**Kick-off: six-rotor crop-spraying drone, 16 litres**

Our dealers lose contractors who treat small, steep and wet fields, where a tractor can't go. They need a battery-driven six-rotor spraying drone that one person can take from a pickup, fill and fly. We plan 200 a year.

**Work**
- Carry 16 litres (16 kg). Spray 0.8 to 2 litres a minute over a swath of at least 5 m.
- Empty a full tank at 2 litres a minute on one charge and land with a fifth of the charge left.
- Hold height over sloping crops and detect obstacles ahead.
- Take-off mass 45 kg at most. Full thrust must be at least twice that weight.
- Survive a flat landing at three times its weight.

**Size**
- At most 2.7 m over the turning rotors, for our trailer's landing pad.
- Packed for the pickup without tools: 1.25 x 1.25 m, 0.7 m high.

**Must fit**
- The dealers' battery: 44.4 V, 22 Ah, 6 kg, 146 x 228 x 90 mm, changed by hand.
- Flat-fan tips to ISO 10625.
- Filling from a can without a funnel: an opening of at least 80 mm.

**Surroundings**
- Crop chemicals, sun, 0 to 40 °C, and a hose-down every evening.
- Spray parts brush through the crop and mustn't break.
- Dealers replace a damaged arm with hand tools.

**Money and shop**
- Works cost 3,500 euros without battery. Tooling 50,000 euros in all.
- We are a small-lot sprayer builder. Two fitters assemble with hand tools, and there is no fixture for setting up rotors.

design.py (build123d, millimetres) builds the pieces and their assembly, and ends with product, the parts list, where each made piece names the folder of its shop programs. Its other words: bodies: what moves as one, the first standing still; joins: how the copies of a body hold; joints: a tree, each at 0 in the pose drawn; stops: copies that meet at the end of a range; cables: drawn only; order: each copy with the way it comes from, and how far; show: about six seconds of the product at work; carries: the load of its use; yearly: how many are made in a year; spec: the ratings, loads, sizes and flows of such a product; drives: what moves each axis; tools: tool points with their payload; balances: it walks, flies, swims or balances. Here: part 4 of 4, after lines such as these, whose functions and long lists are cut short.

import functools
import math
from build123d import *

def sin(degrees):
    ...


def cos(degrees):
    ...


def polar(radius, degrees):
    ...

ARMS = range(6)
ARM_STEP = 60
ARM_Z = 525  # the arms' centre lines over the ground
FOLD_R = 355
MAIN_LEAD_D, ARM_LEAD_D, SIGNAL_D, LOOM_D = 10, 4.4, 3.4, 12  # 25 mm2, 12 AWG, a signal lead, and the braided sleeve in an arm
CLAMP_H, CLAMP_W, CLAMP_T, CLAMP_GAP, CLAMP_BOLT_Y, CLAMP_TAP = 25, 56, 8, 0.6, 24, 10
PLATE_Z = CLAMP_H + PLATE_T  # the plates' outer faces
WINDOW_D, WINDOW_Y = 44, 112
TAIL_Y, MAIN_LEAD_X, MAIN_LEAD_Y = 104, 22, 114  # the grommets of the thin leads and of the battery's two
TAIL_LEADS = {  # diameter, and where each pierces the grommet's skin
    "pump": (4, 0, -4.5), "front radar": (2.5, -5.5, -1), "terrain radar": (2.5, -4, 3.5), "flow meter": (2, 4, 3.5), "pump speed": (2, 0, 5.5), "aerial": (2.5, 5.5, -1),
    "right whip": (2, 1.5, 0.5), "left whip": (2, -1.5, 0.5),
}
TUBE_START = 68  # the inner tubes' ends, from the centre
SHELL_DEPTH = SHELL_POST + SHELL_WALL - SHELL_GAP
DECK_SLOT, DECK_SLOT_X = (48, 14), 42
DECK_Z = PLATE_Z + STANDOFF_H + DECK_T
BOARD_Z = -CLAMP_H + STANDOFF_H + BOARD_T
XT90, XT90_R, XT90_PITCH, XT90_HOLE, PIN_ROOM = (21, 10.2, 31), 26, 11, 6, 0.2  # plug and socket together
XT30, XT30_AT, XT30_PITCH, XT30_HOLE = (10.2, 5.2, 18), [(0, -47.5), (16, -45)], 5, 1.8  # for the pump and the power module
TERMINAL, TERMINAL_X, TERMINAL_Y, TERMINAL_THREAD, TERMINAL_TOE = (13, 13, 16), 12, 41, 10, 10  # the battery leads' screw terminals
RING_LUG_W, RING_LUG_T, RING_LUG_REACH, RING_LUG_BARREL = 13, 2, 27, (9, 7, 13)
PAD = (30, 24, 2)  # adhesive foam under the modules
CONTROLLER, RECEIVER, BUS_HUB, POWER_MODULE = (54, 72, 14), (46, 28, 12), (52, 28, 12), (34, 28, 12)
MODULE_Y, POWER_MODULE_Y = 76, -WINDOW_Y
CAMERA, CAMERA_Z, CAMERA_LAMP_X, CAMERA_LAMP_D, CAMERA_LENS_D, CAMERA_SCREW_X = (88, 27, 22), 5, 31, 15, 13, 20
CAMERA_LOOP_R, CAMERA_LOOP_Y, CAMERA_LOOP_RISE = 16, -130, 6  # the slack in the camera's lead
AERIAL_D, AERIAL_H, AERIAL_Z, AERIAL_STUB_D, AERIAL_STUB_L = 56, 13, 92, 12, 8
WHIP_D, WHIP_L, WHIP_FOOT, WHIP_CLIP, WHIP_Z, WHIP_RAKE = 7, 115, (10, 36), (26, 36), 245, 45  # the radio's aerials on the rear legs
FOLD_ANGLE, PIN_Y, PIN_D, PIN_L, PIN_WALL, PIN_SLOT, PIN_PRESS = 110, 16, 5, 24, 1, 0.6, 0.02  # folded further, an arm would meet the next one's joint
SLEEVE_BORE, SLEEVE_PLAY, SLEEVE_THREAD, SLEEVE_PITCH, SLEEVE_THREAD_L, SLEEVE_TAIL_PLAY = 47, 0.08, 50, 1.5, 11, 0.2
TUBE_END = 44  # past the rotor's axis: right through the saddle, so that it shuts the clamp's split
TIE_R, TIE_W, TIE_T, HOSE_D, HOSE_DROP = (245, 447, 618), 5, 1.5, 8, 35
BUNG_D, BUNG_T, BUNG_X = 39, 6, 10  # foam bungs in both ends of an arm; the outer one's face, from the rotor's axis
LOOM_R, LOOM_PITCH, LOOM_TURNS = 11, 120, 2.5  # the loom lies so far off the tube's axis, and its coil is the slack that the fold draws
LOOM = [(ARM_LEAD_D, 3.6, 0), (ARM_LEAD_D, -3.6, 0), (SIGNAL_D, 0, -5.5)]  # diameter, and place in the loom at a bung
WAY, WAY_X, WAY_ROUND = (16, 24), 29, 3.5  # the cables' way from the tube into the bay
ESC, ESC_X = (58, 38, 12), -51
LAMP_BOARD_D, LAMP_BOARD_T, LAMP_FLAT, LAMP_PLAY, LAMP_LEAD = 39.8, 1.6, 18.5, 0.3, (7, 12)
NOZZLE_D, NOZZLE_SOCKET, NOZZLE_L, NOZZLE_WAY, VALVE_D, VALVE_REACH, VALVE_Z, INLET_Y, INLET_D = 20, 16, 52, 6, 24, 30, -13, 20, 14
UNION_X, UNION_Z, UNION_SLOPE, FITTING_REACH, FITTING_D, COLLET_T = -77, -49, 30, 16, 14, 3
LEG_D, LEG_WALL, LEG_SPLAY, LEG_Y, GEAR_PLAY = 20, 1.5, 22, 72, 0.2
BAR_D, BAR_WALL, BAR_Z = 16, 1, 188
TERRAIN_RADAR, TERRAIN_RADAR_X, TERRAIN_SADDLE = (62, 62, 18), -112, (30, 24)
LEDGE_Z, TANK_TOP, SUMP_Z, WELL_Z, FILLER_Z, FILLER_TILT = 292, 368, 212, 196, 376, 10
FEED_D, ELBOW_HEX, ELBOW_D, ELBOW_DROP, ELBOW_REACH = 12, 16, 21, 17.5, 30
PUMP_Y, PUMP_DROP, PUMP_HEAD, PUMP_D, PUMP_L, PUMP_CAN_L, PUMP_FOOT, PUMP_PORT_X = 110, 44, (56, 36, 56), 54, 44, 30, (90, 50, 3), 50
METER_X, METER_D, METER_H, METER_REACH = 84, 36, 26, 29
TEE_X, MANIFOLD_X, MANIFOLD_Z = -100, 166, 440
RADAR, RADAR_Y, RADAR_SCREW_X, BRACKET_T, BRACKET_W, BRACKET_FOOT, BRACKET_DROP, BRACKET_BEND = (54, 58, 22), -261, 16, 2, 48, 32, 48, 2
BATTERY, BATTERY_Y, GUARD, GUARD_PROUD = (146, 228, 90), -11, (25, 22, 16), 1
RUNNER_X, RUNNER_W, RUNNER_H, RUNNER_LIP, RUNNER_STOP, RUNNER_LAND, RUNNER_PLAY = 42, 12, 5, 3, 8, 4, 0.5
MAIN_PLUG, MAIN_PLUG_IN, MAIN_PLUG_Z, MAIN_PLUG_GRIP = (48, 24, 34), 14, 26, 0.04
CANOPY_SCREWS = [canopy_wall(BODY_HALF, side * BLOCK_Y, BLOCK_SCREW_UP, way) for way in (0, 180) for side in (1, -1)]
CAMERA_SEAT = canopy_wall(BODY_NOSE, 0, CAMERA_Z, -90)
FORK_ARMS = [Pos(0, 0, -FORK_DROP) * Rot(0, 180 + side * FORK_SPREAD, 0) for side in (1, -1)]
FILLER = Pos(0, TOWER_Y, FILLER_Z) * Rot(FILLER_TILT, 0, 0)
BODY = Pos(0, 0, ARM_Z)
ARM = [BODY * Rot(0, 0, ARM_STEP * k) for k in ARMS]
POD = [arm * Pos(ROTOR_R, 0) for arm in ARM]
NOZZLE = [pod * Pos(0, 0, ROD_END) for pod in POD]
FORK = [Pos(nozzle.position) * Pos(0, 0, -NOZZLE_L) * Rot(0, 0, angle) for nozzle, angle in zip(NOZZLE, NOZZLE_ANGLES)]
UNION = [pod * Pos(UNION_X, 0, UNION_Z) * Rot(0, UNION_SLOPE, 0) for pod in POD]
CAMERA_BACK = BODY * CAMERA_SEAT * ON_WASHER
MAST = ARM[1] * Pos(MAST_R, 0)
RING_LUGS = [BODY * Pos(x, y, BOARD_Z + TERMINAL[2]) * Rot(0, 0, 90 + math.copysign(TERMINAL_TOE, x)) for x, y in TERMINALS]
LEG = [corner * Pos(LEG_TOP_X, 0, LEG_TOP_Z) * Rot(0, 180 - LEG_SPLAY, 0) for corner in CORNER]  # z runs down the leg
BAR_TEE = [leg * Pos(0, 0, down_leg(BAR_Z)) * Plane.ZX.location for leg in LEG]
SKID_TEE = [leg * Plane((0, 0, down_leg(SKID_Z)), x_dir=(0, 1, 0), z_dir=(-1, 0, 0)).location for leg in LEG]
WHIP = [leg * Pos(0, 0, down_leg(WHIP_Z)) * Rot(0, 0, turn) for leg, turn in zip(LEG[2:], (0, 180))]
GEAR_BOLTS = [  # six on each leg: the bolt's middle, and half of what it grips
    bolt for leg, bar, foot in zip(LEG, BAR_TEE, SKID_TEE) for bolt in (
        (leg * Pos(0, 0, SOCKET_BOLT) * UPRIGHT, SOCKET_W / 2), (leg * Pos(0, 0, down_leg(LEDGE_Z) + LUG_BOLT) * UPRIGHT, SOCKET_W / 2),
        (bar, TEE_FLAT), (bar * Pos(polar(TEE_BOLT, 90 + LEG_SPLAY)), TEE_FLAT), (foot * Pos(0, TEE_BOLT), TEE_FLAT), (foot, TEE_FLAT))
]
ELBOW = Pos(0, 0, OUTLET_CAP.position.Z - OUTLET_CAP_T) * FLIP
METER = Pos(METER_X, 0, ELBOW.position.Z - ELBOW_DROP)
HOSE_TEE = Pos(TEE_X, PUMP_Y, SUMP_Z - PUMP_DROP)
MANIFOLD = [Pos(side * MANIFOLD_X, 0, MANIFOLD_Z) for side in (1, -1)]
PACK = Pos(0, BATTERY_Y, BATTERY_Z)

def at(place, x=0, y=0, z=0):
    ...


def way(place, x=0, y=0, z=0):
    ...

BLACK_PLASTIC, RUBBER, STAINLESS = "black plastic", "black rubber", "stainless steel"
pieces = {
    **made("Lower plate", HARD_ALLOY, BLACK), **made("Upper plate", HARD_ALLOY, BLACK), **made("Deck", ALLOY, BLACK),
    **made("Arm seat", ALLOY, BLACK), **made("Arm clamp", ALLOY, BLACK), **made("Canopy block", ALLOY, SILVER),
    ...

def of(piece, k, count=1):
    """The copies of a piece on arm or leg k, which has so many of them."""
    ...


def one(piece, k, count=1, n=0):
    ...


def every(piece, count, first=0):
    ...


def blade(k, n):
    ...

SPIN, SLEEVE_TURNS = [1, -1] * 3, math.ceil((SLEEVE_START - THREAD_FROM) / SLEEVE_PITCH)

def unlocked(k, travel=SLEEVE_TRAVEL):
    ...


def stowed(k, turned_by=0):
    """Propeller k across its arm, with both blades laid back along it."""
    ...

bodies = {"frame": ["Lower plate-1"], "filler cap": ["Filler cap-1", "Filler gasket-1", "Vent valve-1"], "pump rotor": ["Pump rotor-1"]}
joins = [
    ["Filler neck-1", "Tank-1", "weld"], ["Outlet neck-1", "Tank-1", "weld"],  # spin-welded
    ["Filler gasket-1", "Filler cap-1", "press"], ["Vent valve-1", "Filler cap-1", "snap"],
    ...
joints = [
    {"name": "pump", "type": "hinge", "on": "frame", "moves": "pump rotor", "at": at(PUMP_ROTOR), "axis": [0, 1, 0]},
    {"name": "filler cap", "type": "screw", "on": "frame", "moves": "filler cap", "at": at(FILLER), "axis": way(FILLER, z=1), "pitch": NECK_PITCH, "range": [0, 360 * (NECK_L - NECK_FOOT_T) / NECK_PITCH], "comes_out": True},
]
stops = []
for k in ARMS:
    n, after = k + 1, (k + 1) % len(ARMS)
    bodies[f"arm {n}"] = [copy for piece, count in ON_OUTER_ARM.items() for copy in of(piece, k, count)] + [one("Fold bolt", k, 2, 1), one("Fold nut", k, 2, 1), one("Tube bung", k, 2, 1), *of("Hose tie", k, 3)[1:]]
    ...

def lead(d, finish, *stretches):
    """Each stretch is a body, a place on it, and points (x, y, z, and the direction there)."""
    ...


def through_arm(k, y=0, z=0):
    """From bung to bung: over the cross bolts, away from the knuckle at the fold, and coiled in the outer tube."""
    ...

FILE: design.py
def arm_leads(k):
    arm, side, along = f"arm {k + 1}", math.copysign(1, cos(ARM_STEP * k)), 16 * sin(ARM_STEP * k)
    esc, top, bend = ESC_X + ESC[0] / 2, BOARD_Z + XT90[2], 14

    def in_loom(y, z):
        return [("frame", ARM[k], *[(x, y, z + LOOM_R, 1, 0, 0) for x in (TUBE_START, TUBE_START + BUNG_T)]), *through_arm(k, 0.65 * y, 0.65 * z),
                (arm, POD[k], *[(x, y, -z - LOOM_R, 1, 0, 0) for x in (BUNG_X - BUNG_T, WAY_X - bend)])]

    leads = [lead(d, colour, ("frame", ARM[k], (XT90_R, math.copysign(XT90_PITCH / 2, y), top, 0, 0, 1), (XT90_R + bend, math.copysign(XT90_PITCH / 2, y), top + bend, 1, 0, 0),
                               ((XT90_R + bend + TUBE_START) / 2, 1.25 * y, (top + bend + LOOM_R) / 2, cos(60), 0, -sin(60))), *in_loom(y, z),
                  (arm, POD[k], (WAY_X, y, bend - LOOM_R, 0, 0, 1), (WAY_X, y, 28 - bend, 0, 0, 1), (WAY_X - bend, y, 28, -1, 0, 0), (esc, y, 28, -1, 0, 0)))
             for (d, y, z), colour in zip(LOOM, ("red rubber", RUBBER))]
    leads.append(lead(SIGNAL_D, "grey rubber", ("frame", BODY, (side * CONTROLLER[0] / 2, along, DECK_Z + 11, side, 0, 0), (side * DECK_SLOT_X, along, DECK_Z - 4, 0, 0, -1)),
                      ("frame", ARM[k], (TUBE_START - 8, 0, LOOM_R + LOOM[2][2], 1, 0, 0)), *in_loom(*LOOM[2][1:]),
                      (arm, POD[k], (WAY_X, -8, 10, 0, 0, 1), (WAY_X, -8, 19, 0, 0, 1), (WAY_X - bend, -2.5, 32.5, -1, 0, 0), (esc, -2.5, 32.5, -1, 0, 0))))
    leads.append(lead(2, RUBBER, (arm, POD[k], (esc, 3, 32.5, 1, 0, 0), (19, 3, 32.5, 1, 0, 0), (WAY_X + 2, 8, 22, 0, 0, -1), (TUBE_END, *LAMP_LEAD, 1, 0, 0))))
    return [*leads, lead(LOOM_D, "black fabric", *through_arm(k))]


HOSE = "#c9c4c8 plastic"


def arm_hoses(k):
    arm, side, fore = f"arm {k + 1}", round(math.copysign(1, cos(ARM_STEP * k))), round(sin(ARM_STEP * k))
    start = [(0, 8 * fore, 0, 0, fore, 0), (0, 84 * fore, 0, 0, fore, 0)] if fore else [(0, 0, 8, 0, 0, 1), (0, 0, 18, 0, 0, 1)]
    ties = [(r, 0, -HOSE_DROP, 1, 0, 0) for r in TIE_R]
    return [
        lead(HOSE_D, HOSE, ("frame", MANIFOLD[side < 0], *start), ("frame", ARM[k], (TIE_R[0] - 8, 0, -HOSE_DROP, 1, 0, 0), ties[0], (FOLD_R - 40, 4, -HOSE_DROP - 12, 1, 0, 0)),
             (arm, ARM[k], *ties[1:]), (arm, UNION[k], (-24, 0, 0, 1, 0, 0), (-4, 0, 0, 1, 0, 0))),
        lead(HOSE_D, HOSE, (arm, UNION[k], (4, 0, 0, 1, 0, 0), (20, 0, 0, 1, 0, 0)), (arm, NOZZLE[k], (-4, INLET_Y, 34, 0.3, 0, -1), (0, INLET_Y, VALVE_Z + FITTING_REACH, 0, 0, -1), (0, INLET_Y, VALVE_Z + 4, 0, 0, -1))),
    ]


GROUND = Location()
PORT_Z, METER_Z, MODULE_Z = SUMP_Z - PUMP_DROP, METER.position.Z, DECK_Z + PAD[2] + 6


def over_battery(side, y):
    """Sideways under the shell, so that the battery slides out beneath."""
    return [(side * x, y, ARM_Z - PLATE_Z - SHELL_DEPTH - 7, side, 0, 0) for x in (30, BATTERY[0] / 2 + 8)]


def down_to_pump(side):
    """Behind a rear leg, and round the tank's flank."""
    return [(side * x, y, z, side * dx, dy, dz) for x, y, z, dx, dy, dz in (
        (140, 108, 420, 0.6, 0, -1), (190, 108, 316, 0, 0, -1), (150, 130, 225, -1, 0.5, -1), (60, 156, PORT_Z, -1, 0, 0), (PUMP_D / 2, 156, PORT_Z, -1, 0, 0))]


def through_tail(name, top):
    _, x, y = TAIL_LEADS[name]
    return [(x, TAIL_Y + y, z, 0, 0, -1) for z in (top, -PLATE_Z - 4)]


def tail_lead(name, *points):
    """From the bus hub down through the rear grommet, and on to a sensor."""
    d, x, _ = TAIL_LEADS[name]
    return lead(d, RUBBER, ("frame", BODY, (2 * x, MODULE_Y + BUS_HUB[1] / 2, MODULE_Z, 0, 1, 0), *through_tail(name, MODULE_Z - 16)), ("frame", GROUND, *points))


def whip_lead(name, side, whip):
    """From the receiver along the deck, through the rear grommet, and down a rear leg."""
    return lead(TAIL_LEADS[name][0], RUBBER, ("frame", BODY, (side * RECEIVER[0] / 2, -MODULE_Y, MODULE_Z, side, 0, 0), *[(side * 53, y, DECK_Z + 2, 0, 1, 0) for y in (-45, 65)],
                                              (side * 20, TAIL_Y + 4, DECK_Z + 2, -side, 0, 0), *through_tail(name, 10)),
                ("frame", GROUND, *over_battery(side, 92)), ("frame", whip, *[(0, WHIP_CLIP[0] / 2 - 1.2, z, 0, 0, 1) for z in (-190, -120)], (0, WHIP_CLIP[0] / 2 + 12, -55, 0, 0, 1),
                                                             (0, WHIP_CLIP[0] / 2 - 1.2, -WHIP_CLIP[1] / 4, 0, 0, 1)))


def camera_lead():
    """Its loop lies in the nose, and lets the canopy rise until a hand reaches the plug on the receiver."""
    loop = [(*polar(CAMERA_LOOP_R, turn), CAMERA_LOOP_RISE * turn / 360, -sin(turn), cos(turn), 0) for turn in range(0, 361, 90)]
    return lead(3, RUBBER, ("frame", CAMERA_BACK, (0, 0, 0, 0, 0, -1)), ("frame", BODY * Pos(-CAMERA_LOOP_R, CAMERA_LOOP_Y, CAMERA_Z), *loop),
                ("frame", BODY, (0, -WINDOW_Y, PLATE_Z, 0, 0, 1), (0, -MODULE_Y - RECEIVER[1] / 2, MODULE_Z, 0, 1, 0)))


def main_lead(side, colour, lug):
    """From its ring lug, between the rear arms and through its own grommet, to the battery's plug."""
    bend, z, slant = 3 * MAIN_LEAD_D + 1, BOARD_Z + TERMINAL[2] + RING_LUG_BARREL[0] / 2, 24
    over_grommet = BODY * Pos(side * MAIN_LEAD_X, MAIN_LEAD_Y, z - bend) * Rot(0, 0, -side * slant)
    return lead(MAIN_LEAD_D, colour, ("frame", lug, (RING_LUG_REACH, 0, RING_LUG_BARREL[0] / 2, 1, 0, 0)),
                ("frame", over_grommet, *[(0, bend * (sin(turn) - 1), bend * cos(turn), 0, cos(turn), -sin(turn)) for turn in (0, 40, 80, 90)]),
                ("frame", PACK * Pos(side * MAIN_PLUG[0] / 4, BATTERY[1] / 2 + MAIN_PLUG[2] - MAIN_PLUG_IN, MAIN_PLUG_Z), (side * 5, bend - 20, 2 * bend + 1, -side * 0.5, 2, -1), (0, bend, bend, 0, 0, -1), (0, 0, 0, 0, -1, 0)))


# Supply rails
#   44.4 V: 120 A in a hover at 40 kg, 214 A with all motors at their rated 3.4 N m, 440 A for seconds at their peak of 7 N m.
#   Battery (550 A) with its protection board, anti-spark plug (250 A, 500 A for 10 s), two 25 mm2 silicone leads, ring lugs on M6 terminals, distribution board.
#   Pulling the plug cuts every drive. Each motor's branch has a 100 A fuse on the board, to blow only on a short; the controllers limit their current.
#     six XT90, 36 A rated and 73 A peak, on 12 AWG pairs in a braided sleeve: the 80 A speed controllers
#     from each controller: three phases through the 90 A plug, to which the windings' ends are soldered, and 12 V, 0.1 A to its lamp board
#     one XT30, 1.5 A behind a 5 A fuse: the pump and its controller;  one XT30, 0.5 A behind a 3 A fuse: the power module
#   12 V 3 A and 5 V 3 A from the power module: flight controller, and through it receiver with camera, and bus hub
# Signals
#   flight controller: one throttle lead to each speed controller; its motor lock stops them all, and comes on by itself at plugging in and after each landing. The motors have no brakes or encoders.
#   bus hub, through the rear grommet: front radar, terrain radar, flow meter, pump speed, aerial;  receiver: a coaxial lead to each whip aerial
# Liquid
#   tank, strainer, flow meter, pump, tee, two manifolds, six anti-drip valves, twelve tips; at 6 bar the pump's relief valve returns its flow to its inlet
#   2 L/min at 2.1 bar at the tips, 3 L/min at 4.7 bar; with one tip of each pair blanked, 0.8 L/min at 1.3 bar
# Signal and low-current leads have two to four cores and a plug at each module; each is drawn as one cord
# Flow meter, hose tee, manifolds and unions hang on their hoses, which are no pieces and so no joins
cables = [
    *[cable for k in ARMS for cable in arm_leads(k) + arm_hoses(k)],
    main_lead(1, "red rubber", RING_LUGS[0]), main_lead(-1, RUBBER, RING_LUGS[1]), whip_lead("right whip", 1, WHIP[0]), whip_lead("left whip", -1, WHIP[1]),
    lead(4, RUBBER, ("frame", BODY, (*XT30_AT[0], BOARD_Z + XT30[2], 0, 0, 1), *[(0, y, 19, 0, 1, 0) for y in (-30, 70)], *through_tail("pump", -10)), ("frame", GROUND, *over_battery(1, 98), *down_to_pump(1))),
    lead(4, RUBBER, ("frame", BODY, (*XT30_AT[1], BOARD_Z + XT30[2], 0, 0, 1), (7, -66, 18, -0.3, -1, 0), (0, POWER_MODULE_Y + 8, PAD[2] + POWER_MODULE[2] - CLAMP_H, 0, 0, -1))),
    lead(3, "red rubber", ("frame", BODY, (10, POWER_MODULE_Y, PAD[2] + POWER_MODULE[2] - CLAMP_H, 0, 0, 1), (10, -80, 6, 0, 1, 0), (26, -42, 2, 0.6, 1, 0), (DECK_SLOT_X, -19, DECK_Z - 4, 0, 0, 1), (CONTROLLER[0] / 2, -19, DECK_Z + 11, -1, 0, 0))),
    *[lead(3, "grey rubber", ("frame", BODY, (0, side * CONTROLLER[1] / 2, MODULE_Z, 0, side, 0), (0, side * (MODULE_Y - BUS_HUB[1] / 2), MODULE_Z, 0, side, 0))) for side in (1, -1)],
    camera_lead(),
    tail_lead("front radar", *over_battery(-1, 96), (-104, 50, 452, 0, -1, -0.3), (-116, -72, 425, -0.3, -1, -0.3), (-186, -125, 325, 0, -0.4, -1), (-150, -222, 282, 0.6, -1, -0.2),
              (-80, -272, 262, 1, -0.2, -0.4), (-RADAR[0] / 2, -272, 246, 1, 0, 0)),
    tail_lead("terrain radar", *over_battery(-1, 100), (-108, 50, 440, -0.3, -1, -0.4), (-187, -20, 316, 0, 0, -1), (-150, -12, 200, 1, 0, -1), (TERRAIN_RADAR_X, TERRAIN_RADAR[1] / 2 - LEG_Y, BAR_Z - 20, 0, -1, 0)),
    tail_lead("flow meter", *over_battery(1, 102), (108, 50, 440, 0.3, -1, -0.4), (187, -20, 316, 0, 0, -1), (130, -10, 200, -1, 0, -0.8), (METER_X, 0, METER_Z + METER_H / 2, 0, 0, -1)),
    tail_lead("pump speed", *over_battery(-1, 104), *down_to_pump(-1)),
    tail_lead("aerial", over_battery(1, 106)[0], (58, 135, 477, 0.3, 1, 0), (*at(MAST, -30, 26, -24), *way(MAST, 1, 0, 1)), (*at(MAST, -14, 22, 30), *way(MAST, 0.3, -0.5, 1)), (*at(MAST, -8, 4, AERIAL_Z), 0, 0, 1)),
    lead(FEED_D, HOSE, ("frame", GROUND, (10, 0, METER_Z, 1, 0, 0), (METER_X - 10, 0, METER_Z, 1, 0, 0))),
    lead(FEED_D, HOSE, ("frame", GROUND, (METER_X + 10, 0, METER_Z, 1, 0, 0), (METER_X + 32, 0, METER_Z, 1, 0, 0), (METER_X + 32 + PUMP_Y / 2, PUMP_Y / 2, METER_Z + 6, 0, 1, 0),
                        (METER_X + 32, PUMP_Y, PORT_Z - 6, -1, 0, 0.1), (PUMP_PORT_X + 6, PUMP_Y, PORT_Z, -1, 0, 0), (PUMP_PORT_X - 8, PUMP_Y, PORT_Z, -1, 0, 0))),
    lead(HOSE_D, HOSE, ("frame", GROUND, (8 - PUMP_PORT_X, PUMP_Y, PORT_Z, -1, 0, 0), (TEE_X + 6, PUMP_Y, PORT_Z, -1, 0, 0))),
    lead(HOSE_D, HOSE, ("frame", HOSE_TEE, (-6, 0, 0, -1, 0, 0), (-22, 0, 0, -1, 0, 0)), ("frame", GROUND, (-172, 68, PORT_Z - 2, 0, -1, 0), (-190, 20, 230, 0, 0, 1), (-190, 10, 320, 0, 0, 1)),
         ("frame", MANIFOLD[1], (0, 0, -22, 0, 0, 1), (0, 0, -6, 0, 0, 1))),
    lead(HOSE_D, HOSE, ("frame", HOSE_TEE, (0, -6, 0, 0, -1, 0), (0, -30, 0, 0, -1, 0)), ("frame", GROUND, (-58, 42, PORT_Z, 1, 0, 0), (110, 38, PORT_Z + 8, 1, 0, 0.1), (190, 20, 260, 0, 0, 1), (190, 10, 320, 0, 0, 1)),
         ("frame", MANIFOLD[0], (0, 0, -22, 0, 0, 1), (0, 0, -6, 0, 0, 1))),
]


# ================================================================ order of assembly
ABOVE, BELOW, AHEAD, BEHIND = [0, 0, 1], [0, 0, -1], [0, -1, 0], [0, 1, 0]


def put(copies, side=None, travel=40, **more):
    return {"put": copies, **({"from": side, "travel": travel} if side else {}), **more}


def group(name, *steps):
    return {"group": name, "steps": list(steps)}


def gear_bolt(k, n):
    place = GEAR_BOLTS[6 * k + n][0]
    return [put([one("Gear bolt", k, 6, n)], way(place, z=1)), put([one("Gear nut", k, 6, n)], way(place, z=-1), 12)]


def leg_frame(row):
    """Two legs on their cross bar."""
    steps = [put(of("Cross bar", row)), *([] if row else [put(["Terrain radar-1"], [-1, 0, 0], 160)])]
    for k in (2 * row, 2 * row + 1):
        up = way(LEG[k], z=-1)
        steps += [put(of("Bar tee left", k), way(BAR_TEE[k], z=1)), put(of("Leg", k), way(BAR_TEE[k], z=-1)), put(of("Bar tee right", k), way(BAR_TEE[k], z=-1)), *gear_bolt(k, 3), *gear_bolt(k, 2),
                  *([put(of("Whip aerial", k - 2), up, 300)] if row else []), put(of("Tank lug", k), up, 230), *gear_bolt(k, 1), put(of("Leg socket", k), up), *gear_bolt(k, 0),
                  *[put([half], way(SKID_TEE[k], z=side)) for half, side in zip(of("Skid tee", k, 2), (1, -1))], *gear_bolt(k, 4)]
    return group(f"leg frame {row + 1}", *steps)


def arm_group(k):
    out, back, left, right, n = way(ARM[k], x=1), way(ARM[k], x=-1), way(ARM[k], y=1), way(ARM[k], y=-1), k + 1
    return [
        group(f"bell {n}", put(of("Bell", k)), put(of("Motor shaft", k), ABOVE, 45), put(of("Magnet ring", k), BELOW)),
        group(f"motor {n}", put(of("Motor base", k)), put([one("Bearing outer", k, 2, 1), one("Bearing inner", k, 2, 1)], BELOW), put(of("Bearing spacer", k), BELOW),
              put([one("Bearing outer", k, 2), one("Bearing inner", k, 2)], BELOW), put(of("Stator", k) + of("Windings", k), ABOVE), put(of("Phase plug", k), BELOW, 10),
              put(of("Wave washer", k), ABOVE, 10), put([f"@bell {n}"], ABOVE, 50), put(of("Shim", k), BELOW, 10), put(of("Circlip", k), BELOW, 10)),
        group(f"pod {n}", put(of("Motor mount", k)), put(of("Pod dowel", k), ABOVE), put(of("Speed controller", k), ABOVE), put(of("Plug seal", k), ABOVE), put(of("Pod cover", k), ABOVE),
              put(of("Cover screw", k, 2), ABOVE), put([f"@motor {n}"], ABOVE), put(of("Motor screw", k, 4), BELOW, 55)),
        group(f"lamp {n}", put(of("Lamp board", k)), put(of("Lens", k), out)),
        group(f"rod {n}", put(of("Rod root", k)), put(of("Rod plate", k), BELOW, 70), put(of("Drop rod", k), BELOW, 45), put(of("Nozzle body", k), BELOW),
              put(of("Nozzle bolt", k), out), put(of("Nozzle nut", k), back, 10), put(of("Nozzle fork", k), BELOW, 15),
              *[put([cap], way(FORK[k] * arm, z=1), 15) for cap, arm in zip(of("Spray cap", k, 2), FORK_ARMS)]),
        group(f"arm {n}", put(of("Fold root", k)), put(of("Inner tube", k), back, 50), put([one("Fold bolt", k, 2)], right, 55), put([one("Fold nut", k, 2)], left, 12),
              put(of("Fold head", k), out), put(of("Fold pin", k), ABOVE), put(of("O-ring", k), out, 80), put(of("Lock sleeve", k), out, 115), put(of("Outer tube", k), out, 80),
              put([one("Tube bung", k, 2)], back, 10), put([one("Tube bung", k, 2, 1)], out, 45),
              put([one("Fold bolt", k, 2, 1)], right, 55), put([one("Fold nut", k, 2, 1)], left, 12), put(of("Hose tie", k, 3)[:1], back, 190), put(of("Hose tie", k, 3)[1:], out, 400),
              *([put(["Mast clamp-1"], back, 170), put(["Mast screw-1"], ABOVE), put(["Mast nut-1"], BELOW, 10)] if k == 1 else []), put(of("Arm seal", k), back, 105),
              put([f"@pod {n}"], ABOVE), put(of("Clamp cap", k), BELOW), put(of("Saddle screw", k, 4), BELOW), put([f"@lamp {n}"], out), put(of("Lens screw", k, 2), out),
              put([f"@rod {n}"], BELOW), put(of("Rod screw", k, 4), BELOW, 15)),
    ]


def propeller(k):
    washers = of("Blade washer", k, 4)
    return group(f"propeller {k + 1}", put(of("Hub", k)), put(of("Pivot bush", k, 2), ABOVE), put(of("Disc spring", k, 2), ABOVE), put(washers[0::2], ABOVE),
                 put([blade(k, 0), blade(k, 1)], ABOVE), put(washers[1::2], ABOVE), put(of("Strap", k), ABOVE), put(of("Pivot bolt", k, 2), ABOVE))


order = [
    put(["Tank-1"]), put(every("Insert", 10), BELOW, 12), put(every("Insert", 4, 10), ABOVE, 12),  # they are in it as it leaves the mould
    put(["Filler neck-1"], way(FILLER, z=1)), put(["Outlet neck-1"], BELOW),
    leg_frame(0), leg_frame(1), put(["@leg frame 1"], AHEAD, 260), put(["@leg frame 2"], BEHIND, 200), put(every("Tank washer", 4), BELOW, 10), put(every("Lug screw", 4), BELOW, 20),
    put(every("Skid", 2), AHEAD, 400), *[step for k in range(4) for step in gear_bolt(k, 5)],
    put(every("Front foam", 2), AHEAD, 190), put(every("Rear foam", 2), BEHIND, 125), put(every("Skid plug", 2), AHEAD, 20), put(every("Skid plug", 2, 2), BEHIND, 20),
    put(["Strainer-1"], BELOW), put(["Outlet cap-1"], BELOW), put(["Elbow-1"], BELOW), put(["Flow meter-1"], BELOW), put(["Pump-1", "Pump rotor-1"], BELOW), put(every("Pump screw", 4), BELOW, 15),
    put(["Hose tee-1"], BELOW),
    group("radar", put(["Radar bracket-1"]), put(["Front radar-1"], AHEAD), put(every("Radar screw", 2), BEHIND, 12)), put(["@radar"], BELOW), put(every("Bracket screw", 2), BELOW, 12),
    put(every("Plate spacer", 4), ABOVE, 10), put(["Battery plate-1"], ABOVE, 20), put(every("Tank washer", 4, 4), ABOVE, 10), put(every("Plate screw", 4), ABOVE, 15),
    put(every("Battery runner", 2), ABOVE, 20), put(every("Runner screw", 4), ABOVE, 15),
    *[step for k in ARMS for step in arm_group(k)],
    group("airframe", put(["Lower plate-1"]), put(["Grommet-1", *every("Main grommet", 2)], ABOVE, 10), put(every("Canopy block", 4), ABOVE), put(every("Block screw", 8), BELOW),
          put(every("Shell post", 4), BELOW), put(every("Standoff", 4), ABOVE),
          group("board", put(["Distribution board-1"]), put(every("Branch fuse", 6), ABOVE), put(every("Terminal", 2), ABOVE), put(every("Motor plug", 6) + every("Auxiliary plug", 2), ABOVE)), put(["@board"], ABOVE, 60),
          put(every("Standoff screw", 4), ABOVE), *[put(every(piece, 2), ABOVE) for piece in ("Ring lug", "Terminal washer", "Terminal screw")],
          put(["Lead tie-1", *every("Main lead tie", 2)], in_place="tied"), put(["Foam pad-4"], ABOVE), put(["Power module-1"], ABOVE),
          put(every("Arm seat", 12), ABOVE), put(every("Seat screw", 24), BELOW, 12), put(every("Arm clamp", 12), ABOVE), put(["Upper plate-1"], ABOVE), put(every("Clamp bolt", 24), ABOVE),
          # each arm slides into its two clamps and is clocked by its screw; then the clamp bolts are tightened
          *[step for k in ARMS for step in (put([f"@arm {k + 1}"], way(ARM[k], x=1), 100), put(of("Arm screw", k), BELOW, 15))],
          put(["Lower shell-1"], BELOW), put(every("Sealing washer", 4, 6), BELOW), put(every("Shell screw", 4), BELOW)),
    put(["@airframe"], ABOVE, 60), put(every("Socket screw", 16), ABOVE, 70),
    *[put(of("Manifold", k), way(ARM[3 * k], x=1)) for k in (0, 1)], put(every("Union", 6), BELOW),
    put(every("Standoff", 4, 4), ABOVE), put(["Deck-1"], ABOVE), put(every("Standoff screw", 4, 4), ABOVE), put(every("Foam pad", 3), ABOVE), put(["Flight controller-1", "Receiver-1", "Bus hub-1"], ABOVE),
    group("canopy", put(["Canopy-1"]), put([*every("Sealing washer", 2, 4), "Camera ring-1"], AHEAD, 10), put(["Camera-1", "Camera glass-1", *every("Headlamp", 2)], AHEAD), put(every("Camera screw", 2), way(CAMERA_SEAT, z=-1), 12)), put(["@canopy"], ABOVE, 100),
    *[put(of(piece, k), way(screw, z=1), 12) for k, screw in enumerate(CANOPY_SCREWS) for piece in ("Sealing washer", "Canopy screw")], put(["Mast-1"], ABOVE), put(["Aerial-1"], ABOVE),
    put(["Battery-1", *every("Corner guard", 8)], path=[[0, 0, RUNNER_LIP + RUNNER_PLAY], [0, 380, 0]]), put(every("Battery strap", 2), in_place="tied"), put(["Main plug-1"], BEHIND),
    group("filler cap", put(["Filler cap-1"]), put(["Filler gasket-1"], way(FILLER, z=-1)), put(["Vent valve-1"], way(FILLER, z=1), 12)), put(["@filler cap"], way(FILLER, z=1), 30),
    *[step for k in ARMS for step in (propeller(k), put([f"@propeller {k + 1}"], ABOVE))], put(every("Hub screw", 24), ABOVE),
]

FLIGHT = 1440
show = [
    {"move": {**{f"rotor {k + 1}": FLIGHT * SPIN[k] for k in ARMS}, "pump": FLIGHT}, "seconds": 3.5, "steady": True},
    {"move": {name: value for k in ARMS for name, value in {**stowed(k, FLIGHT * SPIN[k]), **unlocked(k, SLEEVE_TURNS * SLEEVE_PITCH), f"lock {k + 1}.turn": 360 * SLEEVE_TURNS}.items()}, "seconds": 1},
    {"move": {name: value for k in ARMS for name, value in unlocked(k).items()}, "seconds": 0.4},
    {"move": {f"fold {k + 1}": FOLD_ANGLE - 10 for k in ARMS}, "seconds": 1.5},
]

product = {
    "name": "Six-rotor folding crop-spraying drone, 16 litres",
    "yearly": 200,
    "pieces": pieces,
    "bodies": bodies,
    "joins": joins,
    "joints": joints,
    "stops": stops,
    "drives": [
        *[{"joint": f"rotor {k + 1}", "by": [one("Stator", k), one("Magnet ring", k)], "rated": 3.4, "peak": 7, "speed": 4440 * 6} for k in ARMS],
        {"joint": "pump", "by": ["Pump-1", "Pump rotor-1"], "rated": 0.13, "peak": 0.3, "speed": 4300 * 6},
    ],
    "tools": [{"on": "Tank-1", "at": [0, 0, LEDGE_Z], "payload_kg": 16}],
    "balances": True,
    "cables": cables,
    "order": order,
    "show": show,
    "carries": [{"on": ["Tank-1"], "newtons": 160}],
    "spec": {
        "grams": 22000,
        "volts": 44.4,
        "loads": [{"on": "Motor base-1", "newtons": 150, "way": ABOVE}],  # a rotor's full thrust
        "flows": [{"of": "water", "bar": 0, "in": [0, 0, LEDGE_Z], "out": at(ELBOW, ELBOW_REACH - 2, 0, ELBOW_DROP), "bore": 5}],
    },
}
